**Shelf-lifting mobile robot for goods-to-person warehouses**

**Who and why**
- Warehouse operators want shelves brought to their pickers, who now walk most of the shift.
- The robot drives under a shelf, lifts it clear and carries it along a floor grid.

**Volume and cost**
- 1,000 robots a year.
- Production cost below €7,000 each.

**Job**
- Payload 500 kg, shelf included. Its centre of gravity is up to 1.2 m above the floor, and up to 100 mm off the middle both along and across.
- 1.5 m/s laden. Stop within 1.5 m of an obstacle being seen.
- Shelf feet lifted at least 30 mm.
- The robot turns on the spot under the shelf while the shelf keeps its heading.
- Eight hours' running a shift on 48 V, with top-up charging between jobs.

**What it must fit**
- Shelves 1,000 mm square, with 900 mm clear between the legs. Flat base 330 mm above the floor, with four round holes of 78 mm on a 508 x 276 mm rectangle.
- Printed codes on the floor at each grid point, and under the middle of each shelf.
- Charging docks: two contacts 50 mm apart, 81 mm above the floor, 48 V, 30 A.
- Width up to 800 mm, turning circle up to 1,100 mm, mass up to 200 kg.

**Site**
- Sealed concrete, at times dusty (friction 0.4). Steps of 5 mm at joints, hollows of 8 mm.
- Indoors, 5 to 40 °C. Closed to people except for service.
- ISO 3691-4. Emergency stop within reach at both ends.

**Our means**
- Own machining, sheet metal, welding, assembly and test. Regular suppliers for castings of all kinds, forgings, plastics, rubber, extrusions, gears, heat treatment, coating, electronics and drives.

**Design reasoning**

## What the brief asks of the machine

- I allow 170 kg for the robot, so it weighs 670 kg (6.6 kN) laden.
- Braking at 1.0 m/s² from 1.5 m/s takes 1.13 m. With 0.15 s of response (0.23 m) it stops in 1.35 m. The tyres must hold 670 N.
- The lift raises the payload and about 50 kg of its own parts: 5.4 kN.
- With the cones' tops at 317, 13 mm remain under a shelf base at 330.

## Decisions

**1. Grip that grows with the load.** Two driven wheels on the middle line let the body spin on the spot.
- Fixed wheels between four casters lose contact over an 8 mm hollow.
- Sprung wheels would need 670 / 0.4 = 1.7 kN of spring, which is the whole weight of the empty robot.
- So each wheel shares a ductile-iron rocker with a rear caster. The pivot is 160 behind the wheel. The body stands on both pivots and two front casters, and the tyres carry about 36 % of the weight.
- The rockers swing 2.5° each way onto polyurethane buffers.

**2. Wheel drives.** 1.5 m/s on a 200 mm wheel is 143 rpm, or 2,865 rpm at the motor through 20:1.
- Starting at 0.5 m/s² needs 335 N, plus about 100 N of rolling resistance. Two wheels at 45 N m give 900 N.
- Each reducer's flange output carries its wheel in its own bearings, rated at 4 kN radial. A wheel bears about 1.2 kN, and up to 1.9 with the load 100 aft and aside.

**3. A lift in 192 mm of height.** That is the room between the deck at 46 and the lowered lift frame at 238.
- A central column would block the view of the code under the shelf.
- Four screws leave the view open, but need four nuts, their bearings and a belt round the camera.
- I choose four 70 mm levers on two shafts, joined by a tie rod and moved by one 30 mm crank.
- Near mid stroke the frame rises up to 32.8 mm per radian of crank: 5.4 kN x 32.8 mm = 177 N m. The 150:1 reducer gives 260 N m, and its motor 2.39 x 150 = 358 N m before losses.
- The crank stops about 20° short of dead centre at both ends, so the brake holds only 50 to 65 N m at the crank.
- With the load 100 mm off both ways, one link takes 4.1 kN: a quarter of 4.9 kN, times 1 + 100/115 + 100/72, plus its share of the frame. Braking with the shelf up makes it 5.2 kN. Guide rods take the side forces.

**4. Turning the shelf against the body.** A centre pivot would again close the view, so a slewing ring of 310 bore carries the plate.
- A loaded 1 m shelf has about 93 kg m² of inertia. To reach 10 rpm in half a second takes 195 N m. A 400 W servo through 280:1 gives 260 N m, limited by its reducer.
- The lift frame has a cast fence round the gears.
- Nothing on the plate is wired, so it turns without end.

**5. Meeting the shelf.** Four cones, 42 mm wide at the top and 74 at the base, enter the 78 mm holes. They catch an error of 18 mm and leave 2. The shelf lands on the cones' feet and on the pad screws' heads, all at 307. The 60 mm stroke raises that level to 367, so the shelf rises 37 mm.

**6. One base for everything.** The chassis is a sand casting in A356-T6: a 12 mm floor, ribs, and a pad under each fastening, with all pads milled to one level. A steel weldment would need loose pads and straightening before milling. A die of this size would not pay at 1,000 a year.

**7. Covers.** Shell, hatch and fascias are injection moulded in ABS, because ledges, screw wells and windows then come out of the tool. Thermoformed covers would need trimming and glued brackets on every robot.

**8. Where the cost aim decides.**
- There is one safety scanner, at the front. Reverse is held to 0.3 m/s instead of buying a second one.
- Both wheels and the lift use the same 750 W servo.
- Pivot seats, motor seat and caster bridges are sawn from extrusions, so they need no patterns.

**9. Stopping and power.**
- The scanner watches 1.8 m ahead at full speed. In every stop the motors brake first, and after 1.7 s the torque is cut and the brakes close.
- Stop buttons and bumpers also drop the drive contactor.
- The battery is 48 V, 27 Ah. It gives 135 A for 10 s, and both wheels at their peak draw about 100 A.

**10. Cables that move.**
- The 48 V cables cross under the lift in an open duct. Most of the front end's signal cables run back over the wheel guards.
- The lift's three cables hang in a loop 55 mm deep. Each wheel motor's leads arch over to its drive, with slack for the rocker.

## Making

- Sand cast, then machined: chassis, lift frame, lift stands, wheel hubs, rockers.
- Laser cut and faced: levers, links and rods, in S355.
- Laser cut, mostly bent: trays, guards, sills, brackets.
- Turned and ground: hinge pins and lift shafts. The levers are welded on before the bearing seats are ground.
- Polyurethane tyres are moulded onto keyed hubs.
- Bought: servos, reducers, slewing ring, casters, bearings and bushes, battery, drives, scanner, cameras, switches.

## Assembly and service

1. Fit dowels, buffers, cameras, duct and three servo drives to the chassis.
2. Fit the right drive unit, the caster bridges and the lift gearmotor.
3. Build the lift on the bench, lower it onto the left stand's dowels and screw it down. Tighten the crank pin from the open left side, then slide in the left drive unit.
4. Add pinion, slewing ring and carrier, then the trays and most of the wiring.
5. Fit sills, guards and fascias, lay the last cables over the guards, then fit shell, battery and hatch. The ring plate goes on last, with its pads and cones.

For service, the hatch lifts off its magnets, and three screws free the battery's retainer. With the ring plate, the shell, the sill and the wheel guard off, a wheel comes away without its drive.

## Check against the brief

| Target | Verdict |
|---|---|
| 500 kg | Met for the lift's drive: 177 of 260 N m at the crank. In a stop at 1.0 m/s² a side would lift only at 1.3. Fatigue of the lift's pins, welds and castings has to be worked out |
| 1.5 m/s | Met: 2,865 of 3,000 rpm |
| Stop in 1.5 m | 1.35 m by calculation. On a dusty floor with the load 100 forward the tyres are close to skidding, and with it aside as well the lighter wheel may skid first: its grip has to be calculated before it is tested |
| Lift 30 mm | Met: 37 |
| Shelf keeps its heading | Met: endless turning at 10 rpm |
| Base at 330, holes, 900 between legs | Met: 13 mm over the cones, 95 beside the body, and 155 from its turning circle to the inner edges of legs at the corners |
| Width 800, turning circle 1,100 | Met: 709, and about 962 over the stop buttons |
| Mass 200 kg | 170 estimated; to be weighed |
| 8 hours | A full charge gives 1.3 kWh / 8 h = 162 W on average. Laden driving takes 150 W for rolling and up to 79 W at 24 V, before losses. The top-up charging that this needs is still to be worked out, then tested |
| Codes, docks | Met: one camera down and one up; contacts 50 apart at 81 |
| Hollows of 8 mm | Met in part: the rockers swing about 1.9 of 2.5°. A front caster may hang free over a hollow. With the load forward and on that side, a stop can then tip the body into it and lift the opposite drive wheel: to be solved with the new casters' places |
| Steps of 5 mm | Missed on dust: the front casters need 0.58 of their load as push, a friction of about 0.54. Clean concrete may do, but only with the load near the middle; to be tested. All four casters need larger wheels, set farther apart in a longer body, and the tyres a larger share of the weight: moving the pivots forward alone would let the front casters lift with the load aft. All of it has to be worked out for a friction of 0.4 with the load 100 off and a turning circle of 1,100, and may cost the battery height |
| Stops at both ends | One at each end, 151 above the floor and 82 inside the shelf's edge. Whether that is within reach stays open until the ISO 3691-4 assessment |
| 5 to 40 °C, ISO 3691-4 | To be tested and assessed |
| €7,000 | Not costed, which must be done before release; decisions 7 and 8 serve it, while the radio stop and the larger casters add to it |

Risks I don't accept, and what each calls for:
- A loss of power in reverse with the load aft may rear the body by about 1°. So the controller must allow reverse only while the lift's lower switch reports it down, an interlock that isn't in the model yet. With a shelf raised, the robot turns round under it instead.
- The rear left link passes the motor seat at 4 mm, and closer when the chassis bends under load. I have yet to calculate that bending; the seat's edge must be cut back if it uses up the gap.
- The raised plate leaves an open gap of 57 mm above the shell, which only a closed area allows.
- The bumpers protect at creeping speed only, and the rear has no other guard. For this and the gap, each robot needs a safety-rated radio stop that halts wheels, lift and turntable when the area's gate opens, until everyone is out. Service then halts the whole area. Still to be worked out are a place for the receiver, as the electronics' tray is full, its line into the safety relay, and the gate's distance: the walk from it to the nearest spot that a robot can reach must take longer than the radio's delay and the 1.7 s of a stop.

Trade-offs I accept:
- The chassis' pivot pads and the lift frame are hard to feed in the mould, so the first castings are sectioned or X-rayed.
- The thick corners of the mouldings may show sink.

To the buyer: the robot modelled below still has its small, close-set casters and no radio stop. Both hold up its release, the second because people could be hurt. Your gates will need a transmitter for the radio stop.

design.py (build123d, millimetres) builds the pieces and their assembly, and ends with product, the parts list, where each made piece names the folder of its shop programs. Its other words: bodies: what moves as one, the first standing still; joins: how the copies of a body hold; joints: a tree, each at 0 in the pose drawn; stops: copies that meet at the end of a range; loops: pins that close a linkage; couples: gears, screws, belts and cables; rolls: how it runs on the floor; cables: drawn only; order: each copy with the way it comes from, and how far; show: about six seconds of the product at work; along: threaded on before the wire is fixed; carries: the load of its use; yearly: how many are made in a year; spec: the ratings, loads, sizes and flows of such a product; drives: what moves each axis; tools: tool points with their payload. Part 1 of 5:

FILE: design.py
"""Shelf-lifting warehouse robot, 500 kg. +x is forward, +y left, and the origin lies on the floor under the plate's centre."""
import functools
import math

from build123d import *


# Skin
HALF_L, HALF_W, CORNER_R = 445, 349, 235
CORNER_X, CORNER_Y = HALF_L - CORNER_R, HALF_W - CORNER_R
BELLY_Z, DECK_Z, TOP_Z = 20, 46, 295  # the chassis' underside, its machined level, and the shell's top
LEAN = 1.5  # the walls lean in above the deck
CREASE_Z, SIDE_CREASE_Z, FACET_SLOPE = 253, 286, 30
FACET_SWEEP, FACET_BLEND_R = 23, 250  # the crease climbs from the corners to the middle of each side
CROWN_X, CROWN_R = 250, 480
CREASE_R, SHOULDER_R = 5, 40
SHELL_WALL, PANEL_WALL, SEAM = 3.5, 3, 0.6
COVE_R, WELL_ROOT_R, LEDGE_R = 1.5, 1.4, 0.8  # inside corners of the mouldings: between walls, behind the plate's well, and at the roots of ledges and bosses
SKIRT_Z = 49
SKIRT_EDGE = [(275, SKIRT_Z), (320, 189), (341, 219), (378, 234), (460, 237)]  # x, z: a slant, a curve through three points, the top
PLATE_WELL_R, PLATE_WELL_Z, OPENING_R = 339, 286, 295
POST_X, POST_Y, POST_L = 400, 200, 200
POST_TOP_L, CORNER_POST_AF, CORNER_STUD_L = 65, 16, 20  # each post is in two lengths, with a tab of the fascia between them
SCREW_WELL_D = 13
SHELL_SLEEVE, FASCIA_SLEEVE, SLEEVE_PLAY = 8, 5.5, 0.2  # steel sleeves take the screws' preload off the plastic
HATCH_Z, HATCH_HALF, HATCH_TAPER, HATCH_LIP, HATCH_LIFT = 116, 182, 0.8, 18, 15
SHUT_OFF = 3  # the hatch's sides lean so far where they lie in the shell, whose mould shuts along them
SCOOP_Z, SCOOP_W, SCOOP_H, SCOOP_DEPTH = 233, 76, 18, 12
MAGNETS = [(y, z) for y in (-140, 140) for z in (150, 232)]
MAGNET_D, MAGNET_T, GLUE_GAP = 12, 3, 0.2
FASCIA_Z, FASCIA_TAIL_X = 22, 236  # the tails back the bumper's ends, and stop short of its lead
CORNER_POST_L = POST_L - POST_TOP_L - SHELL_WALL
FOOT_PLACES, FOOT_REACH, TAB_REACH = ((222, 12), (225, 68)), 6, 8  # the fascia's feet (radius, angle), screwed onto the rim from inside, and its tabs on the posts
LEAD_ANGLE, LEAD_Z, LEAD_D, LEAD_NOTCH_W, LEAD_NOTCH_Z, GROMMET_LIP = 87, 40, 3, 20, 35, 2.5  # the bumper's lead drops into a notch in the rim, plug and all
PANEL_Z0, PANEL_Z1, PANEL_Y, PANEL_DEPTH, PANEL_BEVEL = 114, 180, 193, 9, 6  # the recessed corner panels
PANEL_X0, PANEL_X1, PANEL_FRONT_R, PANEL_REAR_R = 324, 340, 7, 2
LENS_REAR = [(337, 203), (352, 217), (374, 226), (450, 229)]  # x, z: a curve through three points, then the top
LENS_FRONT = [(188, 232), (197, 207), (221, 194), (330, 204)]  # y, z: a curve through three points, then the bottom
LIGHT_ANGLE, LIGHT_Z, LIGHT_BOARD_R, LIGHT_PITCH = 39, 212, 209, 64
STOP_ANGLE, BUTTON_ANGLES, BUTTON_Z, LEGEND_Z = 31, (43.5, 53.5), 151, 130
STOP_HOLE, BUTTON_HOLE = 22.3, 16.2  # IEC 60947-5-1 panel holes
EYE_W, EYE_H, EYE_Z, EYE_X = 116, 52, 81, 439  # the recess round the scanner's window
WINDOW_W, WINDOW_H, WINDOW_R, HOOD_X = 66, 42, 16, 427
CONTACT_W, CONTACT_H = 100, 40
SOCKET_Y, SOCKET_Z, SOCKET_X, SOCKET_W = 247, 85, 390, 26
BUMPER_Z0, BUMPER_Z1, BUMPER_T, BEAD_T, BEAD_H = 21, 45, 4, 5.5, 10
NOTCH_W, NOTCH_Z, NOTCH_TAB_W = 116, 32, 54  # in the middle of the bumper's apron, with a tab left standing in it
RETAINER_X = 420

# Ring plate
PLATE_ANGLE = 43
PLATE_D, PLATE_HOLE, PLATE_TOP, PLATE_T = 670, 220, 300, 8
PLATE_SCREW_R = 140
PAD_T, PAD_R0, PAD_R1, PAD_X0, PAD_Y0 = 3, 248, 332, 90, 70
PAD_SCREWS = [(160, 240), (308, 85)]
CONE_AT, CONE_D, CONE_FOOT, CONE_H, CONE_BASE_D, CONE_TOP_D = (254, 138), 84, 4, 14, 74, 42
CONE_SCREW_R, CONE_SCREW_ANGLE, CONE_SEAT = 27, 45, 2.5

# Turntable
CARRIER_D, CARRIER_HOLE, CARRIER_T = 408, 224, 12
MODULE, RING_TEETH, PINION_TEETH, BACKLASH = 3, 140, 20, 0.1
RACE_H, RACE_STEP, RING_BORE, BALL_R = 24, 4, 310, 182
INNER_BOLT_R, OUTER_BOLT_R = 167, 194
RACE_Z = PLATE_TOP - PLATE_T - CARRIER_T - RACE_H
PINION_ANGLE, PINION_BORE, PINION_KEY, PINION_HUB_D, PINION_HUB_L = 205, 22, (6, 6, 28), 40, 7  # DIN 6885: 66 MPa at 40 N m, 104 at the peak
ZERO_R, TURN_RATIO = 125, 40
GATE_FLAT_X, GATE_FLAT_H = 223.5, 11  # where the frame's gate is milled off
FENCE_R, FENCE_BAY_R, FENCE_BLEND_R, FENCE_T, FENCE_TOP = 217.5, 42.5, 15, 7, 289  # the frame's floor and fence shut ring and pinion in, to 3 under the plate; sizes at its root

# Lift
STROKE, LEVER_L, LINK_L, ARM_L, TIE_ARM_L, CRANK_R, ROD_L, LIFT_RATIO = 60, 70, 70, 66, 105, 30, 164, 150
SHAFT_XS, SHAFT_Z, CRANK_X, CRANK_Z = (-48, 182), 170, -212, 106
LEVER_Y, LEVER_T, LINK_T, CRANK_T, HUB_R, EYE_R = 81, 20, 15, 26, 26, 18
FRAME_LUG_T, FACING = 26, {LINK_T: 0.5, LEVER_T: 1}  # rods and levers are faced on both sides, from 16 and 22 plate
SHAFT_D, SHAFT_SEAT_D, SHAFT_KEY = 36, 30, (8, 7, 18)
CRANK_HUB_R, OUTPUT_D, OUTPUT_BOLT_R, OUTPUT_PILOT, OUTPUT_PILOT_L = 42, 80, 31.5, 31.5, 4
PIN_D, PIN_HEAD_D, PIN_HEAD_T, END_PLAY, PRESS, RUN = 20, 26, 3, 0.3, 0.03, 0.02  # H7/s6 and H7/g6
CLIP_GROOVE, CLIP_T = 19, 1.2  # DIN 471
BUSH_D, FLANGE_D, FLANGE_T, PIVOT_BUSH_L = 23, 30, 1.5, 20  # ISO 3547 wrapped bushes, which come oversize for an H7 seat
BALL_JOINT = (20, 35, 16, 12)  # GE 20 UK: bore, outside, inner and outer width
BEARING = (25, 52, 15)  # 6205
BEARING_SEAT, BALL_JOINT_SEAT = BEARING[1] + RUN, BALL_JOINT[1] - PRESS  # H7, so that the stands slide on by hand, and N7
STAND_Y, STAND_T, STAND_WEB, STAND_R, STAND_FOOT, STAND_SCREW_X, STAND_DOWEL_X = 135, 22, 18, 38, 20, 162, 60
GUIDE_Z0, GUIDE_Z1, GUIDE_R, GUIDE_GRIP = 126, 200, 20, 26
STOP_BORE, STOP_D, STOP_T, STOP_WASHER_T = 19.5, 28, 6, 3  # the stop rings give the 2 mm that the crank has left to its dead centres
BOSS_Z, ROD_FOOT_Z = GUIDE_Z1 + STOP_T, GUIDE_Z0 - STROKE - STOP_T
FRAME_R, FRAME_Z, DISH_R, DISH_T, EAR_R, EAR_T, EAR_FACE_D = 190, 238, 140, 6, 42, 10, 82
FRAME_TOP = RACE_Z - RACE_STEP
EAR_Z, FRAME_PAD_Z = FRAME_Z - 2, FRAME_Z + DISH_T + 2
MOUNT_Y, MOUNT_T, MOUNT_W, MOUNT_FOOT, MOUNT_PILOT, MOUNT_BOLT_R = 58, 16, 144, 88, 100, 65  # the seat ends flush with the reducer's flange, clear of the rear left link
MOUNT_SCREWS = [(CRANK_X + dx, y) for dx in (-55, 0, 55) for y in (112, 134)]
MOUNT_DOWELS = [(x, 90) for x, _ in MOUNT_SCREWS[::4]]
MOUNT_ANGLES = range(-1, 5)  # six of the reducer's eight holes, in steps of 45 degrees
LIFT_REDUCER_L, LIFT_FLANGE_D = 105, 144

# Running gear
WHEEL_D, WHEEL_W, TRACK, TYRE_T, TREAD_R, WHEEL_RATIO = 200, 50, 580, 8, 3, 20
AXLE_Z = WHEEL_D / 2
HUB_WEB, HUB_FACE, HUB_RIM, HUB_PILOT, HUB_PILOT_L, HUB_BOLT_R = 12, 7, 8, 32, 5, 26
RIM_KEYS, RIM_KEY_D, RIM_KEY_DEPTH, RIM_GROOVE = 18, 6, 5, (29, 6, 2)  # the tyre flows into these holes and this groove: its z, width and depth
ROCKER_Y, ROCKER_T, ROCKER_WEB, ROCKER_R, ROCKER_BORE, ROCKER_BOLT_R = 252, 16, 12, 68, 90, 56
# The body stands on the rockers' two pivots and on both front casters. With 500 kg at 1.2 m the tyres carry 36 % of the weight: they brake at 1.0 m/s2 on a
#   dusty floor (friction 0.4) with the load 100 mm forward, and push the casters up a 5 mm step at a friction of 0.54.
# The drives ramp at 0.5 m/s2, and reverse at 0.3 m/s at most. The front casters would lift at 1.7, and at 0.9 with the load 100 mm aft; the rear ones at 2.1 with it
#   100 mm forward; a side at 1.3 with it 100 mm forward and aside. A loss of power in reverse with the load aft rears the body by 1 degree, short of the buffers.
PIVOT_X, PIVOT_Z, PIVOT_HUB_L, PIVOT_HUB_R, SWING = -160, 85, 50, 22, 2.5
REAR_CASTER_X, FRONT_CASTER_X, FRONT_CASTER_Y = -293, 345, 130
CASTER_H, CASTER_WHEEL_D, CASTER_W, CASTER_TRAIL, CASTER_PLATE, CASTER_HOLES, CASTER_PAD_T = 104, 75, 46, 18, (80, 70, 8), (60, 50), 12
CASTER_BRIDGE_L, CASTER_BRIDGE_LEG, CASTER_BRIDGE_ROOT, CASTER_BRIDGE_SCREW = 84, 20, 5, (27, 74)  # 46 MPa with the whole front axle, 4.2 kN in a stop, on one caster
SEAT_L, SEAT_HALF, SEAT_BASE, SEAT_LUG, SEAT_SCREW = 66, 64, 12, 14, (20, 53)
SEAT_GAP = PIVOT_HUB_L + 2 * FLANGE_T + 2 * END_PLAY
BUFFER_D, BUFFER_H, BUFFER_STUD_L, ROCKER_BUFFER_XS = 30, 15, 20, (-374, 118)
TOE_D, TOE_H, TOE_PAST = 26, 24, 4  # each toe lands flat on the whole face of its buffer: 3.1 MPa with the laden wheel on a ridge, 1.7 kN. The nose runs on past its toe
ARM_BELLY_Z, ROCKER_BACK_Z = 66, 146  # the rocker is 12 x 40 ahead of its caster: 55 MPa at twice the laden wheel load
WHEEL_MOTOR_AT = (78, -46)  # in the reducer: along the motor, and in from the mounting face
TURN_MOTOR_AT = (57, -49)
BIG_SERVO = (80, 140, 70, 45, 19, 6)  # 750 W: flange, length, pilot, bolt radius, shaft, screw
SMALL_SERVO = (60, 120, 50, 35, 14, 5)  # 400 W
PILOT_PLAY, COLLAR_Z, COLLAR_WALL, CLAMP_SEAT = 0.04, 11, 14, 5

# Chassis and what stands on it
FLOOR_T, RIM_T, RIB_T, RIB_TOP = 12, 11, 12, 42
RIB_XS, OUTRIGGER_W = (-145, 118, 242), 56  # an outrigger runs from each keel to the rim, under a rocker's seat
KEEL_AT, KEEL_SIZE = (-104, 123), (248, 72)  # one under each stand's rear foot; the left also carries the connecting rod's 6 kN from the motor seat
STOCK, CAST_DRAFT, ROOT_R = 2, 2, 3
WHEEL_HOLE, CASTER_HOLE_R, CAMERA_HOLE_R, SIGHT_D = (200, 226, 322), 64, 45, 120  # the wheel's: length, from y, to y; the shelf camera looks through the lift frame
DRAINS = [(x, y) for x in (-80, 175) for y in (-180, 180)] + [(-345, -160), (-345, 175), (415, -85), (415, 85), (300, -260), (300, 260)]
SILL_SCREW_XS, SILL_SCREW_Y, GUARD_Y, GUARD_Z, GUARD_HALF = (-165, -70, 70, 165), 334, 323, 215, 180
BATTERY_X0, BATTERY_HALF, BATTERY_H, BATTERY_POST_L, BATTERY_PLAY = 230, 165, 118, 90, 0.4
BATTERY_POST_XS, BATTERY_POST_Y, SPACER_STUD_L = (242, 370), 52, 10  # the rear posts stand on the chassis, the short front ones on the caster bridges
TRAY_EDGE, INLET_Y, INLET_Z, INLET_NOSE, INLET_PITCH = 36, 0, 154, (32, 14, 10), 48  # the battery plugs in as it slides home
POLE_D, POLE_PITCH, POLE_REACH = 6, 16, 25  # the socket's two power pins
INLET_BUSH_D, INLET_BUSH_L, INLET_LEAD, WASHER_T = 8, 4.2, 2, 0.8  # the socket floats 1 mm each way on rubber bushes
LOCATOR_D, LOCATOR_L, LOCATOR_TIP, LOCATOR_COLLAR, LOCATOR_PITCH, LOCATOR_PLAY = 10, 32, 8, (16, 2), 220, 0.5  # two pins at each end hold the battery; the rear ones find it 10 mm before the socket does
RETAINER_SCREWS, RETAINER_TOP = [(y, 125) for y in (-110, 0, 110)], 250
SHELF_X, SHELF_SIZE, SHELF_T, SHELF_POST_L, LUG_PITCH = -352, (120, 372), 3, 150, 104
SHELF_POSTS = [(x, side * 176) for x in (-378, -305) for side in (1, -1)]
SHELF_UNITS = {"Controller": (-105, 116, 40), "Converter": (92, 46, 30), "Safety relay": (143, 45, 42)}  # y, width, height
BOARD_Y, BOARD_SIZE, BOARD_HOLES, BOARD_T, STANDOFF_L = 11, (104, 100), (94, 90), 1.6, 10
LIGHT_BOARD_SIZE, LIGHT_PLUG = (76, 26), (0, -8)
BOARD_PLUGS = {name: (x, y) for x, names in ((45, ("Front right light", "Front left light", "Reset button", "Speaker", "Zero switch", "Lower switch")),
                                             (-45, ("Rear right light", "Controller", "Charge contactor", "Safety relay", "Supply", "Rear left light")))
               for name, y in zip(names, range(-33, 34, 13))} | {"Upper switch": (28, 43)}
DRIVE_SIZE, DRIVE_PITCH, GAP_PAD_T = (126, 30, 90), 138, 0.5
DRIVES = [(205, 285, 0), (205, -285, 0), (-365, 85, -90), (-320, 85, -90)]  # x, y, heading: left wheel, right wheel, lift, turntable
FUSE_BLOCK_AT, FUSE_BLOCK_SIZE, FUSE_PITCH = (-322, -87), (44, 84, 40), 96
CONTACTORS, CONTACTOR_PITCH = [(-378, -112), (-378, -38)], 54  # drives, charging
PRECHARGE_AT, PRECHARGE_SIZE, CHOPPER_AT, CHOPPER_SIZE, CASE_LUG = (-414, -106), (22, 44, 36), (-403, 118), (30, 72, 60), 6
CONTACT_X, CONTACT_PITCH, SPEAKER_X, SPEAKER_PITCH = -419, 120, 178, 54
SCANNER_X, SCANNER_W, SCANNER_H, SCANNER_BASE_H, SCANNER_PLAY = 385, 80, 95, 50, 2  # it hangs in an opening of the chassis, and scans 87 above the floor
SCANNER_EARS, SCANNER_PLUG_Z = [(24, 50), (24, -50), (-50, 0)], 60
CAMERA_PITCH, CAMERA_Z, BRIDGE_HALF, BRIDGE_SCREW_X, BRIDGE_W = 82, 104, 52, 68, 60
DUCT_X, DUCT_Y, DUCT_H, DUCT_SCREW_XS = (-240, 135), (-113, -59), 16, (-145, -10, 118)
TIE_XS, TIE_W, TIE_T, TIE_SLOT = (-115, -45, 45), 4.8, 1.2, (7, 3)
GUARD_TIE_XS, LOOM_Y, LOOM_W, LOOM_H = (-150, 0, 150), 300, 28, 6.2  # the signal cables lie side by side on the wheel guards
TRAY_EAR_X, TRAY_EAR_W, TRAY_EAR_Y, TRAY_TIE_Y = -314, 44, 226, 214  # and reach the electronics over two ears of their tray
CROSSING_Y, CROSSING_Z, POST_LOOP, POST_LOOP_AHEAD = 242, 58, (21, 24), 5  # two cables cross between the wheel drives, tied aslant to the battery's posts
TONGUE_X, TONGUE_Y, LOOP_X, LOOP_W, LOOP_H, LOOP_CLAMP_Y = -256, (-10, 24), -274, 22, 10.2, -185  # the lift's loop hangs between the turn motor and the underside of the tray's tongue
LOOP_SAG = 55  # so deep it hangs with the lift down; raised, each of its cables has 15 mm or more to spare
LIMIT_Y, LIMIT_SCREWS = 160, [(CRANK_X + dx, 177) for dx in (-11, 11)]
LIMIT_LEAD, LIMIT_SLOT, LIMIT_REACH, HOOD_Z, HOOD_HALF = 27, 8, 26, 172, 56  # each switch sees the rim of the crank pin's head, and is set in its slot
SUNK_HEAD, STANDOFF_D, LUG_T = 17.9, 4.2, 4

# Shop sizes
SHEET, CENTRE_HOLE = 2, 2.5
MID = SHEET / 2
SHOULDER_L = 20  # of the crank pin
CLEAR = {3: 3.4, 4: 4.5, 5: 5.5, 6: 6.6, 8: 9, 10: 11}
PITCH = {3: 0.5, 4: 0.7, 5: 0.8, 6: 1, 8: 1.25, 10: 1.5, 12: 1, 16: 2}
TAP_DRILL = {3: 2.5, 4: 3.3, 5: 4.2, 6: 5, 8: 6.8, 10: 8.5, 12: 11, 16: 14}
TAP_DEPTH = {4: 12, 5: 13, 6: 15, 8: 20}  # of blind threads
DOWEL_D, DOWEL_SEAT, DOWEL_SLIP, DOWEL_L, DOWEL_HOLE_L, LEAD_IN = 8, 7.98, 8.03, 20, 14, 0.5  # ISO 2338 m6, pressed into P7, free in E7
DIAMOND_D, DIAMOND_LAND, DIAMOND_W = 7.85, 1.5, 5  # the head of a diamond pin: opposite a round dowel, it takes up 0.38 either way in their distance
EDGE_BREAK, RIM_CHAMFER = 0.5, 1  # edges that a hand meets; the rim's top edge also clears the roots of the fascias' feet
CLINCH = {4: (5.4, 7.9), 5: (6.4, 8.7)}  # self-clinching nuts: hole, body
X, Y, Z = Vector(1, 0, 0), Vector(0, 1, 0), Vector(0, 0, 1)
UP, DOWN = (Align.CENTER, Align.CENTER, Align.MIN), (Align.CENTER, Align.CENTER, Align.MAX)
SIDES = (1, -1)  # left, right


# ---- Modelling helpers

def sin(a):
    return math.sin(math.radians(a))


def cos(a):
    return math.cos(math.radians(a))


def tan(a):
    return math.tan(math.radians(a))


def polar(r, angle):
    return r * cos(angle), r * sin(angle)


def circle_of(r, count, start=0):
    return [polar(r, start + 360 * k / count) for k in range(count)]


def grid(dx, dy, x=0, y=0):
    return [(x + sx * dx / 2, y + sy * dy / 2) for sx in ((1, -1) if dx else (0,)) for sy in ((1, -1) if dy else (0,))]


def level(points, z):
    return [(x, y, z) for x, y in points]


def at(point, out=Z):
    """A place whose z axis points along out."""
    return Plane(origin=point, z_dir=out).location


def bores(points, d, depth, out=Z):
    """Plain holes in the piece that is being built, from each point inward."""
    with Locations(*[at(p, out) for p in points]):
        Cylinder(d / 2, depth, align=DOWN, mode=Mode.SUBTRACT)


def countersinks(points, d, out=Z):
    with Locations(*[at(p, out) for p in points]):
        Cone(0, d / 2, d / 2, align=DOWN, mode=Mode.SUBTRACT)


def seats(points, d, depth, out=Z):
    """Reamed or bored holes with a lead-in."""
    bores(points, d, depth, out)
    with Locations(*[at(p, out) for p in points]):
        Cone(d / 2, d / 2 + LEAD_IN, LEAD_IN, align=DOWN, mode=Mode.SUBTRACT)


def drill_depth(d):
    return TAP_DEPTH[d] + 4 * PITCH[d]


def blind_taps(points, d, out=Z):
    bores(points, d, TAP_DEPTH[d], out)
    bores(points, TAP_DRILL[d], drill_depth(d), out)


def slab(x0, x1, y0, y1, z0, z1, mode=Mode.ADD):
    with Locations(((x0 + x1) / 2, (y0 + y1) / 2, (z0 + z1) / 2)):
        Box(abs(x1 - x0), abs(y1 - y0), abs(z1 - z0), mode=mode)


def disc(d, z0, z1, mode=Mode.ADD):
    with Locations((0, 0, min(z0, z1))):
        Cylinder(d / 2, abs(z1 - z0), align=UP, mode=mode)


def revolved(outline):
    """A solid of revolution about z, from its half section (r, z)."""
    with BuildPart() as solid:
        with BuildSketch(Plane.XZ):
            Polygon(*outline, align=None)
        revolve(axis=Axis.Z)
    return solid.part


def taper_bar(a, ra, b, rb):
    """Two circles and their tangents, in the sketch that is being built."""
    way = math.degrees(math.atan2(b[1] - a[1], b[0] - a[0]))
    spread = math.degrees(math.acos((ra - rb) / math.dist(a, b)))
    corners = [(c[0] + r * cos(way + s * spread), c[1] + r * sin(way + s * spread)) for c, r, s in ((a, ra, -1), (b, rb, -1), (b, rb, 1), (a, ra, 1))]
    Polygon(*corners, align=None)
    for centre, r in ((a, ra), (b, rb)):
        with Locations(centre):
            Circle(r)


def inside_corners(sketch):
    """The corners of an outline that point into the metal."""
    face = sketch.face()
    ring = lambda v: sum(face.is_inside((v.X + x, v.Y + y, 0)) for x, y in circle_of(0.2, 36, 1))
    return [v for v in face.outer_wire().vertices() if ring(v) > 19]


def roots(part, web):
    """The edges where bosses rise from both faces of a web that lies about z = 0."""
    flanks = [f for f in part.faces() if max(f.bounding_box().max.Z, -f.bounding_box().min.Z) > web / 2 + 0.5]
    return [e for f in flanks for e in f.edges() if all(abs(abs((e @ t).Z) - web / 2) < 0.01 for t in (0, 0.5, 1))]


def cut_rounded(body, tools, radius):
    """The body less the tools, with the edges that the cut leaves rounded."""
    rest = body - tools
    return rest.fillet(radius, new_edges(body, *tools, combined=rest))


def bent_section(points):
    """The section of a sheet bent square along a middle line, with an inside radius of one thickness."""
    ways = [(Vector(b) - Vector(a)).normalized() for a, b in zip(points, points[1:])]
    lefts = [Z.cross(w) * SHEET / 2 for w in ways]
    shifts = [lefts[0], *[a + b for a, b in zip(lefts, lefts[1:])], lefts[-1]]
    with BuildSketch() as section:
        Polygon(*[Vector(p) - s for p, s in zip(points, shifts)], *[Vector(p) + s for p, s in zip(points, shifts)][::-1], align=None)
        for point, shift, before, after in zip(points[1:], shifts[1:], ways, ways[1:]):
            turn = before.cross(after).Z
            for side, radius in ((turn, SHEET), (-turn, 2 * SHEET)):
                fillet(section.vertices().sort_by_distance(Vector(point) + shift * side)[0], radius)
    return section.sketch


def keyway(bore, key):
    """The depth of a DIN 6885 hub keyway, from the axis."""
    return bore / 2 + {5: 2.3, 6: 2.8, 8: 3.3}[key[0]]


def key_floor(shaft, key):
    return shaft / 2 - {5: 3, 6: 3.5, 8: 4}[key[0]]


def key_seat(shaft, key, z):
    """A keyseat on the +x side of a shaft along z."""
    with BuildSketch(Plane.YZ.offset(key_floor(shaft, key))) as slot:
        with Locations((0, z)):
            SlotOverall(key[2], key[0], rotation=90)
    extrude(slot.sketch, key[1], mode=Mode.SUBTRACT)


def gear_outline(teeth, fillet_r):
    """Involute teeth of 20 degrees, with a tooth on +x."""
    pitch, root, tip = MODULE * teeth / 2, MODULE * (teeth / 2 - 1.25), MODULE * (teeth / 2 + 1)
    base = pitch * cos(20)
    involute = lambda r: math.degrees(math.sqrt(r * r / base ** 2 - 1) - math.acos(base / r))
    half = lambda r: 90 / teeth - math.degrees(BACKLASH / 2 / pitch) + involute(pitch) - involute(max(r, base))
    start = max(base, root + fillet_r)
    flare = math.degrees(fillet_r / root)
    foot = [(root, half(start) + flare), (root + 0.35 * (start - root), half(start) + 0.22 * flare), (start, half(start))]
    flank = [(r, half(r)) for r in (start, (start + tip) / 2, tip)]
    edges = []
    for turn in (360 * k / teeth for k in range(teeth)):
        edges += [Edge.make_three_point_arc(*[polar(r, turn + side * a) for r, a in curve]) for curve in (foot, flank) for side in SIDES]
        edges.append(Edge.make_three_point_arc(*[polar(tip, turn + side * half(tip)) for side in (-1, 0, 1)]))
        edges.append(Edge.make_three_point_arc(*[polar(root, turn + a) for a in (foot[0][1], 180 / teeth, 360 / teeth - foot[0][1])]))
    return Face(Wire(edges))


# ---- Skin

def wall_r(z, inset=0):
    """The corner radius of the skin at height z."""
    return CORNER_R - inset - max(z - DECK_Z, 0) * tan(LEAN)


def on_corner(angle, z, inset=0, side=1):
    """A place on a front corner, with its z axis out of the wall."""
    lean = LEAN if z > DECK_Z else 0
    x, y = polar(wall_r(z, inset), angle)
    out = (cos(angle) * cos(lean), side * sin(angle) * cos(lean), sin(lean))
    return Plane((CORNER_X + x, side * (CORNER_Y + y), z), x_dir=(-side * sin(angle), cos(angle), 0), z_dir=out).location


def plan(inset):
    return RectangleRounded(2 * (HALF_L - inset), 2 * (HALF_W - inset), CORNER_R - inset)


@functools.cache
def walls(inset):
    with BuildPart() as body:
        with BuildSketch(Plane.XY.offset(DECK_Z)) as base:
            plan(inset)
        extrude(base.sketch, TOP_Z + 10 - DECK_Z, taper=LEAN)
        extrude(base.sketch, -DECK_Z)
    return body.part


@functools.cache
def skin(inset):
    """The outer body from the deck up: leaning walls, cut by the facet and by the crown."""
    under = 10
    radius = wall_r(CREASE_Z) + under / tan(FACET_SLOPE) - inset / sin(FACET_SLOPE)
    bulge = (SIDE_CREASE_Z - CREASE_Z) / tan(FACET_SLOPE) - (SIDE_CREASE_Z - CREASE_Z) * tan(LEAN)
    nose = (CORNER_X + radius, CORNER_Y + radius * tan((90 - FACET_SWEEP) / 2))
    flank_y = CORNER_Y + radius + bulge
    flank = (nose[0] - (flank_y - nose[1]) / tan(FACET_SWEEP), flank_y)
    with BuildPart() as facet:
        with BuildSketch(Plane.XY.offset(CREASE_Z - under)) as outline:
            Polygon(*[(sx * x, sy * y) for sx, sy in ((1, 1), (-1, 1), (-1, -1), (1, -1)) for x, y in (nose, flank)[::sx * sy]], align=None)
            fillet([v for v in outline.vertices() if abs(v.X) > nose[0] - 1], radius)
            fillet([v for v in outline.vertices() if abs(v.Y) > flank_y - 1], FACET_BLEND_R - inset / sin(FACET_SLOPE))
        extrude(outline.sketch, TOP_Z + 5 - CREASE_Z + under, taper=90 - FACET_SLOPE)
        extrude(outline.sketch, -CREASE_Z)
    with BuildPart() as body:
        with BuildSketch(Plane.XZ):
            with Locations((0, TOP_Z - CROWN_R)):
                SlotCenterToCenter(2 * CROWN_X, 2 * (CROWN_R - inset))
            with Locations((0, DECK_Z + 1)):
                Rectangle(4 * HALF_L, TOP_Z, align=(Align.CENTER, Align.MIN), mode=Mode.INTERSECT)
        extrude(amount=2 * HALF_W, both=True)
        add(facet.part, mode=Mode.INTERSECT)
        fillet([e for e in body.edges() if is_shoulder(e, body.part)], SHOULDER_R - inset)
        add(walls(inset), mode=Mode.INTERSECT)
        fillet([e for e in body.edges() if is_crease(e, body.part)], max(CREASE_R - inset, 1))
    return body.part


def fold(edge, part):
    """The angle between the two faces at the middle of an edge."""
    normals = [f.normal_at(edge @ 0.5) for f in part.faces() if any(edge.is_same(e) for e in f.edges())]
    return normals[0].get_angle(normals[-1])


def is_shoulder(edge, part):
    return (edge @ 0.5).Z > CREASE_Z and 2 < fold(edge, part) < 45


def is_crease(edge, part):
    return (edge @ 0.5).Z > DECK_Z + 10 and fold(edge, part) > 45


def side_cut(outline, beyond=10):
    """A side view's outline (x, z), run right across the robot."""
    return extrude(Plane.XZ * outline, HALF_W + beyond, both=True, mode=Mode.PRIVATE)


def front_cut(outline, x0, x1, draft):
    """A front view's outline (y, z) at x1, run back to x0 and narrowing by the draft."""
    return extrude(Plane.YZ.offset(x1) * outline, x1 - x0, dir=(-1, 0, 0), taper=draft, mode=Mode.PRIVATE)


def fascia_zone(inset, beyond=10):
    """What the shell's skirt leaves open at one end."""
    (x0, z0), (x1, z1) = SKIRT_EDGE[:2]
    foot = (x0 - (z0 - FASCIA_Z) * (x1 - x0) / (z1 - z0), FASCIA_Z + 2)
    with BuildSketch() as zone:
        with BuildLine():
            Line(foot, SKIRT_EDGE[1])
            ThreePointArc(*SKIRT_EDGE[1:4])
            Polyline(*SKIRT_EDGE[3:], (SKIRT_EDGE[-1][0], FASCIA_Z - 0.4), foot)  # the lower edge falls toward the nose, for draft
        make_face()
        if inset:
            offset(amount=-inset, kind=Kind.INTERSECTION)
    return side_cut(zone.sketch, beyond)


def fascia_tails():
    """The two strips that run on under the skirt."""
    start = SKIRT_EDGE[0][0] + 10
    with BuildSketch() as tail:
        Polygon((FASCIA_TAIL_X, FASCIA_Z + 4), (start, FASCIA_Z + 3), (start, SKIRT_Z - 2), (FASCIA_TAIL_X, SKIRT_Z - 3.2), align=None)
    return side_cut(tail.sketch)


def hatch_outline(inset):
    """The hatch's opening from the front (y, z). The hatch within it narrows sooner, so that it can slide up."""
    brow_z = SKIRT_EDGE[-2][1] - (HATCH_LIFT if inset else 0)
    brow_y = HATCH_HALF - inset - (brow_z - HATCH_Z) * tan(HATCH_TAPER)
    half = [(HATCH_HALF - inset, HATCH_Z + inset), (brow_y, brow_z), (brow_y - (TOP_Z - brow_z) * tan(SHUT_OFF), TOP_Z)]
    with BuildSketch() as outline:
        Polygon(*half, *[(-y, z) for y, z in half[::-1]], align=None)
    return outline.sketch


def hatch_zone(inset):
    """The room of the hatch in the front wall and the facet."""
    with BuildPart() as zone:
        extrude(Plane.YZ.offset(HALF_L + 10) * hatch_outline(inset), -60)
        with BuildSketch(Plane.XY.offset(TOP_Z + 5)):
            plan(CORNER_R - wall_r(CREASE_Z) + HATCH_LIP - inset - 1)
        extrude(amount=-TOP_Z, taper=LEAN, mode=Mode.SUBTRACT)
    return zone.part


def screw_wells():
    return [(sx * POST_X, sy * POST_Y) for sx in (1, -1) for sy in (1, -1)]


def plate_well(grown):
    """Its floor blends into its wall, which has 3 degrees of draft."""
    corner, rise, blend = Vector(PLATE_WELL_R + grown, PLATE_WELL_Z - grown), Vector(tan(3), 1), COVE_R + grown
    toe, heel, brim = corner - X * blend, corner + rise * blend, corner + rise * 20
    with BuildPart() as well:
        with BuildSketch(Plane.XZ):
            with BuildLine():
                Bezier(toe, corner, heel)
                Polyline(heel, brim, (0, brim.Y), (0, toe.Y), toe)
            make_face()
        revolve(axis=Axis.Z)
    return well.part


def screw_pockets(grown):
    with BuildPart() as wells:
        with BuildSketch(Plane.XY.offset(DECK_Z + POST_L + SHELL_WALL - grown)):
            with Locations(*screw_wells()):
                Circle(SCREW_WELL_D / 2 + 0.7 * grown)
        extrude(amount=30, taper=-2)
        fillet(wells.edges().group_by(Axis.Z)[0], LEDGE_R)
    return wells.part


def shell_body(inset):
    """The shell's outside (inset 0) or the room within it, with the well for the plate and the four screw wells."""
    if inset:
        return cut_rounded(cut_rounded(skin(inset), [plate_well(inset)], WELL_ROOT_R), [screw_pockets(inset)], COVE_R)
    return skin(0) - plate_well(0) - screw_pockets(0)


def make_shell(routed=True):
    with BuildPart() as shell:
        add(shell_body(0))
        add(shell_body(SHELL_WALL), mode=Mode.SUBTRACT)
        split(bisect_by=Plane.XY.offset(SKIRT_Z))
        with PolarLocations(0, 2):
            add(fascia_zone(0), mode=Mode.SUBTRACT)
        add(hatch_zone(0), mode=Mode.SUBTRACT)
        bores([(*p, DECK_Z + POST_L + SHELL_WALL) for p in screw_wells()], SHELL_SLEEVE + SLEEVE_PLAY, SHELL_WALL)
        if routed:
            bores([(0, 0, PLATE_WELL_Z)], 2 * OPENING_R, SHELL_WALL)
    return shell.part


def scoop(grown):
    """The finger recess: part of a ball, under a flat roof."""
    rim = ((SCOOP_W / 2) ** 2 + SCOOP_H ** 2) / (2 * SCOOP_H)
    stand = ((SCOOP_W / 2) ** 2 - SCOOP_DEPTH ** 2) / (2 * SCOOP_DEPTH)
    face_x = CORNER_X + wall_r(SCOOP_Z)
    with BuildPart() as ball:
        with Locations((face_x + stand, 0, SCOOP_Z - SCOOP_H + rim)):
            Sphere(math.hypot(rim, stand) + grown)
        split(bisect_by=Plane((face_x, 0, SCOOP_Z + grown), z_dir=(sin(3), 0, -cos(3))))
        fillet(ball.faces().filter_by(GeomType.PLANE).edges(), COVE_R + grown)
    return ball.part


def make_hatch():
    seat = Plane.YZ.offset(RETAINER_X + SHEET)
    with BuildPart() as bosses:
        with BuildSketch(seat):
            with Locations(*MAGNETS):
                Circle(MAGNET_D / 2 + 2)
        extrude(amount=25, taper=-1)
    room = cut_rounded(cut_rounded(skin(PANEL_WALL), [scoop(PANEL_WALL)], COVE_R), [bosses.part], LEDGE_R)
    with BuildPart() as cores:
        with BuildSketch(seat):
            with Locations(*MAGNETS):
                Circle(MAGNET_D / 2 - 0.5)
        extrude(amount=25, taper=1)
        add(skin(PANEL_WALL), mode=Mode.INTERSECT)
        fillet([e for e in cores.edges() if e.bounding_box().min.X > seat.origin.X + MAGNET_T], LEDGE_R)
    with BuildPart() as hatch:
        add(skin(0))
        add(hatch_zone(SEAM), mode=Mode.INTERSECT)
        with BuildSketch(Plane.YZ.offset(CORNER_X + wall_r(CREASE_Z, PANEL_WALL + 3))):
            with Locations(*MAGNETS):
                Circle(MAGNET_D / 2 + 2)
        extrude(amount=RETAINER_X + SHEET - CORNER_X - wall_r(CREASE_Z, PANEL_WALL + 3), taper=1)
        add(room, mode=Mode.SUBTRACT)
        add(scoop(0), mode=Mode.SUBTRACT)
        with BuildSketch(seat):
            with Locations(*MAGNETS):
                Circle(MAGNET_D / 2 + GLUE_GAP)
        extrude(amount=MAGNET_T, mode=Mode.SUBTRACT)
        add(cores.part, mode=Mode.SUBTRACT)
    return hatch.part


def panel_section(grown):
    """The recess in a plane through its corner's axis (r, z): a floor between two bevels, which run on out of the wall."""
    slope = PANEL_BEVEL / PANEL_DEPTH
    spread = grown * (math.hypot(1, slope) - slope)
    low, high = PANEL_Z0 + PANEL_BEVEL - spread, PANEL_Z1 - PANEL_BEVEL + spread
    floor = [(wall_r(z, PANEL_DEPTH + grown), z) for z in (low, high)]
    return floor + [(HALF_W, z + way * slope * (HALF_W - r)) for (r, z), way in zip(floor[::-1], SIDES)]


@functools.cache
def panel_pocket(grown):
    """The recess of a corner panel: its front end runs along x and its rear end along y, so that it leaves the mould."""
    slant = (PANEL_X1 - PANEL_X0) / (PANEL_Z1 - PANEL_Z0)
    low, high = PANEL_Z0 - 20, PANEL_Z1 + 20
    with BuildSketch() as front:
        with Locations((PANEL_Y - grown, 0)):
            Rectangle(HALF_W, TOP_Z, align=Align.MIN)
    with BuildSketch() as side:
        Polygon((HALF_L, low), (HALF_L, high), *[(PANEL_X0 - grown + (z - PANEL_Z0) * slant, z) for z in (high, low)], align=None)
    with BuildPart() as pocket:
        add(front_cut(front.sketch, PANEL_X0 - 20, HALF_L - 5, 1))
        add(side_cut(side.sketch), mode=Mode.INTERSECT)
        add(Pos(CORNER_X, CORNER_Y) * revolved(panel_section(grown)), mode=Mode.INTERSECT)
        add(walls(-PANEL_WALL), mode=Mode.INTERSECT)
        fillet(pocket.edges().sort_by(SortBy.LENGTH)[:4].sort_by(Axis.X)[2:], PANEL_FRONT_R + grown)
        fillet(pocket.faces().sort_by(Axis.X)[0].edges().sort_by(SortBy.LENGTH)[:2], PANEL_REAR_R + grown)
        fillet(pocket.faces().sort_by(SortBy.AREA)[-2].edges(), COVE_R + grown)  # round the floor
        mirror(about=Plane.XZ)
    return pocket.part


def lens_zone(inset):
    """The leaf shape of the light on the front left corner."""
    with BuildSketch() as side:
        with BuildLine():
            ThreePointArc(*LENS_REAR[:3])
            Polyline(*LENS_REAR[2:], (LENS_REAR[-1][0], PANEL_Z1), (LENS_REAR[0][0], PANEL_Z1), LENS_REAR[0])
        make_face()
        if inset:
            offset(amount=-inset, kind=Kind.INTERSECTION)
    with BuildSketch() as front:
        with BuildLine():
            ThreePointArc(*LENS_FRONT[:3])
            Polyline(*LENS_FRONT[2:], (LENS_FRONT[-1][0], LENS_FRONT[0][1]), LENS_FRONT[0])
        make_face()
        if inset:
            offset(amount=-inset, kind=Kind.INTERSECTION)
    with BuildPart() as zone:
        add(front_cut(front.sketch, LENS_REAR[0][0] - 5, HALF_L - 10, 1))
        add(side_cut(side.sketch), mode=Mode.INTERSECT)
    return zone.part


def pocket_in_front(y, z, w, h, r, floor_x, grown=0, draft=2):
    with BuildPart() as pocket:
        with BuildSketch(Plane.YZ.offset(floor_x - grown)):
            with Locations((y, z)):
                RectangleRounded(w + 2 * grown, h + 2 * grown, r + grown)
        extrude(amount=HALF_L + 2 - floor_x + grown, taper=-draft)
    return pocket.part


def recess_in_front(y, z, w, h, r, floor_x, grown):
    """A shallow pocket whose floor runs round into its walls."""
    with BuildPart() as recess:
        add(pocket_in_front(y, z, w, h, r, floor_x, grown))
        fillet(recess.faces().sort_by(Axis.X)[0].edges(), COVE_R + grown / 3)
    return recess.part


FASCIA_FEET = [(CORNER_X + r * cos(angle), side * (CORNER_Y + r * sin(angle))) for r, angle in FOOT_PLACES for side in SIDES]
FASCIA_TABS = [(POST_X, side * POST_Y) for side in SIDES]
FOOT_MIDDLE, TAB_MIDDLE = DECK_Z + PANEL_WALL / 2, DECK_Z + CORNER_POST_L + SHELL_WALL / 2


def fascia_ledges():
    """The feet and tabs: level ledges that grow out of the wall along the pull, and thin by their draft."""
    with BuildPart() as ledges:
        for points, z, reach in ((FASCIA_FEET, FOOT_MIDDLE, FOOT_REACH), (FASCIA_TABS, TAB_MIDDLE, TAB_REACH)):
            for x, y in points:
                with BuildSketch(Plane.YZ.offset(x - reach)):
                    with Locations((y + math.copysign(reach, y), z)):
                        Rectangle(4 * reach, PANEL_WALL - 0.8)
                extrude(amount=45, taper=-0.6)
        fillet(ledges.edges(), LEDGE_R)
    return ledges.part


def fascia_holes():
    """What is drilled after moulding: each hole from the face at its place."""
    holes = [(at((*p, FOOT_MIDDLE - PANEL_WALL / 2), -Z), FASCIA_SLEEVE + SLEEVE_PLAY) for p in FASCIA_FEET]
    holes += [(at((*p, TAB_MIDDLE + PANEL_WALL / 2)), SHELL_SLEEVE + SLEEVE_PLAY) for p in FASCIA_TABS]
    holes += [(on_corner(STOP_ANGLE, BUTTON_Z, PANEL_DEPTH, -1), STOP_HOLE)]
    return holes + [(on_corner(angle, BUTTON_Z, PANEL_DEPTH, -1), BUTTON_HOLE) for angle in BUTTON_ANGLES]


def socket_pocket(grown):
    return recess_in_front(SOCKET_Y, SOCKET_Z, SOCKET_W, SOCKET_W, 3, SOCKET_X, grown)


def fascia_pockets(front, grown):
    pockets = [panel_pocket(grown), recess_in_front(0, EYE_Z, EYE_W, EYE_H, 4, EYE_X, grown)]
    if front:
        pockets.append(socket_pocket(grown))
    return pockets


def fascia_windows(front):
    """What the mould's cavity forms: the windows, which widen outward."""
    windows = [lens_zone(0), mirror(lens_zone(0), Plane.XZ, mode=Mode.PRIVATE)]
    if front:
        return windows + [pocket_in_front(0, EYE_Z, WINDOW_W, WINDOW_H, WINDOW_R, HOOD_X - 1)]
    return windows + [pocket_in_front(0, EYE_Z, CONTACT_W + 1, CONTACT_H + 1, 4, HOOD_X)]


@functools.cache
def fascia_inside():
    """The plain room within the fascias' walls."""
    with BuildPart() as room:
        for z in (DECK_Z, CREASE_Z, TOP_Z + 10):
            with BuildSketch(Plane.XY.offset(z)):
                plan(CORNER_R - wall_r(z, PANEL_WALL))
        loft()
        with BuildSketch():
            plan(PANEL_WALL)
        extrude(amount=DECK_Z)
    return room.part


@functools.cache
def fascia_room(front):
    """The room behind a fascia. The front one has all that the rear one has, and the socket's pocket and the scanner's hood."""
    if front:
        return cut_rounded(fascia_room(False), [socket_pocket(PANEL_WALL), pocket_in_front(0, EYE_Z, WINDOW_W + 4, WINDOW_H + 4, WINDOW_R + 2, HOOD_X)], COVE_R)
    return cut_rounded(cut_rounded(fascia_inside(), fascia_pockets(False, PANEL_WALL), COVE_R), [fascia_ledges()], LEDGE_R)


def fascia(front, drilled=True):
    with BuildPart() as panel:
        add(walls(0))
        add(fascia_zone(SEAM) + fascia_tails(), mode=Mode.INTERSECT)
        add(fascia_room(front), mode=Mode.SUBTRACT)
        add(fascia_pockets(front, 0), mode=Mode.SUBTRACT)
        add(fascia_windows(front), mode=Mode.SUBTRACT)
        if front:
            add(hatch_zone(0), mode=Mode.SUBTRACT)
            bores([(SOCKET_X, SOCKET_Y, SOCKET_Z)], BUTTON_HOLE, PANEL_WALL, X)
        if drilled:
            for place, d in fascia_holes():
                with Locations(place):
                    Cylinder(d / 2, 4 * PANEL_WALL, mode=Mode.SUBTRACT)
    return panel.part


def make_front_fascia():
    return fascia(True)


def make_rear_fascia():
    return fascia(False)


def light_board_place(side=1):
    """The face of the light board that looks at the lens."""
    x, y = polar(LIGHT_BOARD_R, LIGHT_ANGLE)
    return Plane((CORNER_X + x, side * (CORNER_Y + y), LIGHT_Z), x_dir=(-side * sin(LIGHT_ANGLE), cos(LIGHT_ANGLE), 0), z_dir=(cos(LIGHT_ANGLE), side * sin(LIGHT_ANGLE), 0))


@functools.cache
def make_left_lens():
    with BuildPart() as bosses:
        with BuildSketch(light_board_place()):
            with GridLocations(LIGHT_PITCH, 0, 2, 1):
                Circle(3)
        extrude(amount=25, taper=-1)
        add(walls(PANEL_WALL / 2), mode=Mode.INTERSECT)
    with BuildPart() as lens:
        add(lens_zone(GLUE_GAP))
        add(walls(0), mode=Mode.INTERSECT)
        add(walls(PANEL_WALL), mode=Mode.SUBTRACT)
        add(bosses.part)
        with BuildSketch(light_board_place()):
            with GridLocations(LIGHT_PITCH, 0, 2, 1):
                Circle(1.28)
        extrude(amount=15.5, taper=0.6, mode=Mode.SUBTRACT)
    return lens.part

def make_right_lens():
    with BuildPart() as lens:
        add(mirror(make_left_lens(), Plane.XZ, mode=Mode.PRIVATE))
    return lens.part


def make_bumper():
    """A miniature safety edge: the switching chamber runs in the bead, over a plain apron."""
    y, bead_z = -HALF_W, BUMPER_Z1 - BEAD_H
    with BuildPart() as bumper:
        with BuildLine() as path:
            CenterArc((CORNER_X, -CORNER_Y), CORNER_R, -90, 90)
            Line((HALF_L, -CORNER_Y), (HALF_L, CORNER_Y))
            CenterArc((CORNER_X, CORNER_Y), CORNER_R, 0, 90)
        with BuildSketch(Plane.YZ.offset(CORNER_X)) as section:
            Polygon((y, BUMPER_Z0), (y, BUMPER_Z1), (y - BEAD_T, BUMPER_Z1), (y - BEAD_T, bead_z + 2), (y - BUMPER_T, bead_z), (y - BUMPER_T, BUMPER_Z0), align=None)
            fillet(section.vertices().filter_by(lambda v: v.X < y - 1), 1.2)
            with Locations((y - BEAD_T / 2, BUMPER_Z1 - BEAD_H / 2)):
                SlotOverall(BEAD_H - 3, BEAD_T - 3, rotation=90, mode=Mode.SUBTRACT)
        sweep(path=path.line)
        for side in SIDES:
            slab(HALF_L, HALF_L + BEAD_T, side * NOTCH_TAB_W / 2, side * NOTCH_W / 2, BUMPER_Z0, NOTCH_Z, Mode.SUBTRACT)
        slab(HALF_L + BEAD_T - SEAM, HALF_L + BEAD_T, -SEAM, SEAM, bead_z, BUMPER_Z1, Mode.SUBTRACT)  # the seam where its halves are spliced
    return bumper.part


CORNER_STUD = [(0, -CORNER_STUD_L), (4, -CORNER_STUD_L), (5, 1 - CORNER_STUD_L), (5, -3), (3.9, -3), (3.9, 0)]  # M10, with its relief


def make_corner_post():
    """It takes a blow on the stop button from the fascia's tab into the chassis"""
    with BuildPart() as post:
        with BuildSketch():
            RegularPolygon(CORNER_POST_AF / 2, 6, major_radius=False)
        extrude(amount=CORNER_POST_L)
        add(revolved([*CORNER_STUD, (0, 0)]))
        blind_taps([(0, 0, CORNER_POST_L)], 6)
    return post.part


# ---- Ring plate and turntable

PLATE_SCREWS, PLATE_DOWELS = circle_of(PLATE_SCREW_R, 4), circle_of(PLATE_SCREW_R, 2, 45)
OUTER_BOLTS, INNER_BOLTS, RING_DOWELS = circle_of(OUTER_BOLT_R, 8, 22.5), circle_of(INNER_BOLT_R, 8), circle_of(INNER_BOLT_R, 2, -22.5)
CONE_SCREWS = circle_of(CONE_SCREW_R, 2, -CONE_SCREW_ANGLE)
PAD_HOLES = PAD_SCREWS + [(CONE_AT[0] + x, CONE_AT[1] + y) for x, y in CONE_SCREWS]
QUADRANTS = ((1, 1), (-1, -1), (1, -1), (-1, 1))
PLATE_TAPS = [(sx * x, sy * y) for sx, sy in QUADRANTS for x, y in PAD_HOLES]
PINION_AT = polar(MODULE * (RING_TEETH + PINION_TEETH) / 2, PINION_ANGLE)
ZERO_AT = (-ZERO_R, 0)


def plate_blank():
    with BuildPart() as blank:
        disc(PLATE_D, 0, PLATE_T)
        bores([(0, 0, PLATE_T)], PLATE_HOLE, PLATE_T)
        bores(level(PLATE_SCREWS, PLATE_T), CLEAR[8], PLATE_T)
    return blank.part


def make_plate():
    with BuildPart() as plate:
        add(plate_blank())
        chamfer(plate.edges().filter_by(lambda e: e.length > PLATE_HOLE), EDGE_BREAK)
        bores(level(PLATE_TAPS, PLATE_T), 6, PLATE_T)
        seats(level(PLATE_DOWELS, 0), DOWEL_SLIP, PLATE_T, -Z)
    return plate.part


def make_pad():
    with BuildPart() as pad:
        with BuildSketch() as outline:
            Circle(PAD_R1)
            Circle(PAD_R0, mode=Mode.SUBTRACT)
            with Locations((PAD_X0, PAD_Y0)):
                Rectangle(PAD_R1, PAD_R1, align=Align.MIN, mode=Mode.INTERSECT)
            fillet(outline.vertices(), 6)
        extrude(amount=PAD_T)
        bores(level(PAD_HOLES, PAD_T), CLEAR[6], PAD_T)
    return pad.part


CONE_OUTLINE = [(0, 0), (CONE_D / 2, 0), (CONE_D / 2, CONE_FOOT), (CONE_BASE_D / 2, CONE_FOOT), (CONE_TOP_D / 2, CONE_H), (0, CONE_H)]


def make_cone():
    """It centres a socket under the shelf."""
    with BuildPart() as cone:
        add(revolved(CONE_OUTLINE))
        bores(level(CONE_SCREWS, CONE_H), CLEAR[6], CONE_H)
        bores(level(CONE_SCREWS, CONE_H), 12, CONE_H - CONE_SEAT)
    return cone.part


def carrier_blank():
    with BuildPart() as blank:
        disc(CARRIER_D, 0, CARRIER_T)
        bores([(0, 0, CARRIER_T)], CARRIER_HOLE, CARRIER_T)
    return blank.part


def make_carrier():
    with BuildPart() as carrier:
        add(carrier_blank())
        bores(level(OUTER_BOLTS, CARRIER_T), CLEAR[8], CARRIER_T)
        countersinks(level(OUTER_BOLTS, CARRIER_T), SUNK_HEAD + 0.5)
        bores(level(PLATE_SCREWS, CARRIER_T), 8, CARRIER_T)
        bores([(*ZERO_AT, CARRIER_T)], 6, CARRIER_T)
        seats(level(PLATE_DOWELS, CARRIER_T), DOWEL_SEAT, CARRIER_T)
    return carrier.part


def race_track(gap):
    """Where the two races of the slewing ring meet, from below upward."""
    middle = (RACE_H + RACE_STEP) / 2
    return [(BALL_R + gap, middle - 5), (BALL_R + 4 + gap, middle), (BALL_R + gap, middle + 5)]


def make_inner_race():
    with BuildPart() as race:
        add(revolved([(RING_BORE / 2, 0), (BALL_R - 0.05, 0), *race_track(-0.05), (BALL_R - 0.05, RACE_H), (RING_BORE / 2, RACE_H)]))
        bores(level(INNER_BOLTS, RACE_H), CLEAR[8], RACE_H)
        bores(level(INNER_BOLTS, RACE_H), 15, 9)
        seats(level(RING_DOWELS, 0), DOWEL_SLIP, 12, -Z)
    return race.part


def make_outer_race():
    top = RACE_STEP + RACE_H
    with BuildPart() as race:
        with BuildSketch(Plane.XY.offset(RACE_STEP)):
            add(gear_outline(RING_TEETH, 0.8))
        extrude(amount=RACE_H)
        add(revolved([(0, 0), (BALL_R + 0.05, 0), *race_track(0.05), (BALL_R + 0.05, top), (0, top)]), mode=Mode.SUBTRACT)
        bores(level(OUTER_BOLTS, top), 8, TAP_DEPTH[8])
    return race.part


def make_pinion():
    with BuildPart() as pinion:
        with BuildSketch():
            add(gear_outline(PINION_TEETH, 1.4))
        extrude(amount=RACE_H)
        disc(PINION_HUB_D, -PINION_HUB_L, 0)
        seats([(0, 0, -PINION_HUB_L)], PINION_BORE, PINION_HUB_L + RACE_H, -Z)
        slab(0, keyway(PINION_BORE, PINION_KEY), -PINION_KEY[0] / 2, PINION_KEY[0] / 2, -PINION_HUB_L, RACE_H, Mode.SUBTRACT)
    return pinion.part


# ---- Lift

LEVER_SWING = math.degrees(math.asin(STROKE / 2 / LEVER_L))
LUG_XS = [x - LEVER_L * (1 + cos(LEVER_SWING)) / 2 for x in SHAFT_XS]
LUG_Z = SHAFT_Z - STROKE / 2 + math.sqrt(LINK_L ** 2 - (LEVER_L * (1 - cos(LEVER_SWING)) / 2) ** 2)
LUGS = [(x, side * LEVER_Y, LUG_Z) for side in SIDES for x in LUG_XS]
GUIDE_X, SHAFT_PITCH = sum(SHAFT_XS) / 2, SHAFT_XS[1] - SHAFT_XS[0]
GUIDES = [(GUIDE_X, side * STAND_Y) for side in SIDES]
STAND_SCREWS = [(GUIDE_X + sx * STAND_SCREW_X, side * STAND_Y) for side in SIDES for sx in (-1, 1)]
STAND_DOWELS = grid(2 * STAND_DOWEL_X, 0, GUIDE_X, STAND_Y)  # the left stand only: the right one finds its place on the shafts and its guide rod, and is then screwed down
TURN_SCREWS = grid(*[SMALL_SERVO[3] * 2 * cos(45)] * 2, *PINION_AT)
CAMERA_SCREWS, FRAME_DRAINS = grid(CAMERA_PITCH, 0), grid(90, 170)
LUG_L, LUG_BOTTOM = 44, LUG_Z - 20
SHOULDER_Y = STAND_Y - STAND_T / 2 + END_PLAY


def fence_plan(grown):
    """The fence's inside at its root, round the ring gear and the pinion."""
    with BuildSketch() as fence:
        Circle(FENCE_R + grown)
        with Locations(PINION_AT):
            Circle(FENCE_BAY_R + grown)
        fillet(inside_corners(fence.sketch), FENCE_BLEND_R - grown)
    return fence.sketch


def frame_casting():
    floor = EAR_Z + EAR_T + STOCK
    with BuildPart() as casting:
        extrude(Pos(0, 0, FRAME_Z) * fence_plan(FENCE_T), FENCE_TOP + STOCK - FRAME_Z, taper=CAST_DRAFT)
        extrude(Pos(0, 0, floor) * fence_plan(0), FENCE_TOP + 2 * STOCK - floor, taper=-CAST_DRAFT, mode=Mode.SUBTRACT)
        with BuildSketch(Plane.XY.offset(FRAME_Z)):
            Circle(FRAME_R)
        extrude(amount=FRAME_TOP + STOCK - FRAME_Z, taper=CAST_DRAFT)
        with BuildSketch(Plane.XY.offset(FRAME_Z + DISH_T)):
            Circle(DISH_R)
        extrude(amount=20, taper=-10, mode=Mode.SUBTRACT)
        fillet([e for e in casting.edges() if abs(e.center().Z - FRAME_Z - DISH_T) < 0.1], 4)
        fillet([e for e in casting.edges() if abs(e.center().Z - floor) < 0.1], ROOT_R)
        with BuildSketch(Plane.XY.offset(FRAME_Z)):
            with Locations(PINION_AT):
                Circle(EAR_R - 0.5)
        extrude(amount=EAR_Z - STOCK - FRAME_Z, taper=CAST_DRAFT)
        with BuildSketch(Plane.XY.offset(FRAME_Z + DISH_T)):
            with Locations(ZERO_AT):
                Circle(12)
        extrude(amount=FRAME_PAD_Z + STOCK - FRAME_Z - DISH_T, taper=CAST_DRAFT)
        with BuildSketch(Plane.XY.offset(FRAME_Z)):
            with Locations(*GUIDES):
                Circle(GUIDE_R + 1)
        extrude(amount=BOSS_Z - STOCK - FRAME_Z, taper=CAST_DRAFT)
        with BuildSketch(Plane.XY.offset(FRAME_Z)):
            with Locations(*[(x, math.copysign(LEVER_Y + FRAME_LUG_T / 2, y)) for x, y, _ in LUGS]):
                RectangleRounded(LUG_L, FRAME_LUG_T + 7, 3)
        extrude(amount=LUG_BOTTOM - FRAME_Z, taper=CAST_DRAFT)
        fillet([e for wire in casting.faces().filter_by(Plane.XY).sort_by(SortBy.AREA)[-1].inner_wires() for e in wire.edges()], ROOT_R)
        with Locations((0, 0, FRAME_Z)):
            Cone(SIGHT_D / 2, SIGHT_D / 2 + 0.5, DISH_T, align=UP, mode=Mode.SUBTRACT)
    return casting.part


def make_lift_frame():
    ear_top = EAR_Z + EAR_T
    with BuildPart() as frame:
        add(frame_casting())
        split(bisect_by=Plane.XY.offset(FENCE_TOP), keep=Keep.BOTTOM)
        slab(GATE_FLAT_X, GATE_FLAT_X + FENCE_T, -FENCE_R, FENCE_R, FRAME_Z, FRAME_Z + GATE_FLAT_H, Mode.SUBTRACT)
        disc(2 * FRAME_R + 10, FRAME_TOP, FRAME_TOP + STOCK, Mode.SUBTRACT)
        bores([(*PINION_AT, FRAME_TOP)], EAR_FACE_D, FRAME_TOP - ear_top)
        bores([(*PINION_AT, EAR_Z - STOCK)], 2 * EAR_R + 4, STOCK, -Z)
        bores([(*ZERO_AT, FRAME_PAD_Z + STOCK)], 26, STOCK)
        bores(level(GUIDES, BOSS_Z - STOCK), 2 * GUIDE_R + 4, STOCK, -Z)
        for x, y, z in LUGS:
            side = math.copysign(1, y)
            for face, way in ((y, -side), (y + side * FRAME_LUG_T, side)):
                slab(x - LUG_L / 2 - ROOT_R, x + LUG_L / 2 + ROOT_R, face, face + way * 8, LUG_BOTTOM, FRAME_Z - 2, Mode.SUBTRACT)
            seats([(x, y + side * FRAME_LUG_T, z)], PIN_D, FRAME_LUG_T, Y * side)
        seats([(*PINION_AT, EAR_Z)], SMALL_SERVO[2], EAR_T, -Z)
        bores(level(TURN_SCREWS, ear_top), CLEAR[6], EAR_T)
        seats(level(GUIDES, BOSS_Z), PIN_D, GUIDE_GRIP, -Z)
        bores(level(GUIDES, FRAME_TOP), CLEAR[8], FRAME_TOP - BOSS_Z)
        bores(level(GUIDES, FRAME_TOP), 16, 9)
        bores(level(INNER_BOLTS, FRAME_TOP), 8, FRAME_TOP - FRAME_Z)
        seats(level(RING_DOWELS, FRAME_TOP), DOWEL_SEAT, FRAME_TOP - FRAME_Z)
        bores(level(STAND_SCREWS[::2], FRAME_TOP), 18, FRAME_TOP - FRAME_Z)  # for the driver
        bores(level(FRAME_DRAINS, FRAME_Z + DISH_T), CLEAR[6], DISH_T)
        bores([(*ZERO_AT, FRAME_PAD_Z)], 12, FRAME_PAD_Z - FRAME_Z)
    return frame.part


# The stand lies flat as it is cast: x along the robot, y up from the floor, z toward the robot's middle.
STAND_HALF, STAND_LEG, STAND_GAP = STAND_SCREW_X + 13, SHAFT_PITCH / 2 + 25, 28
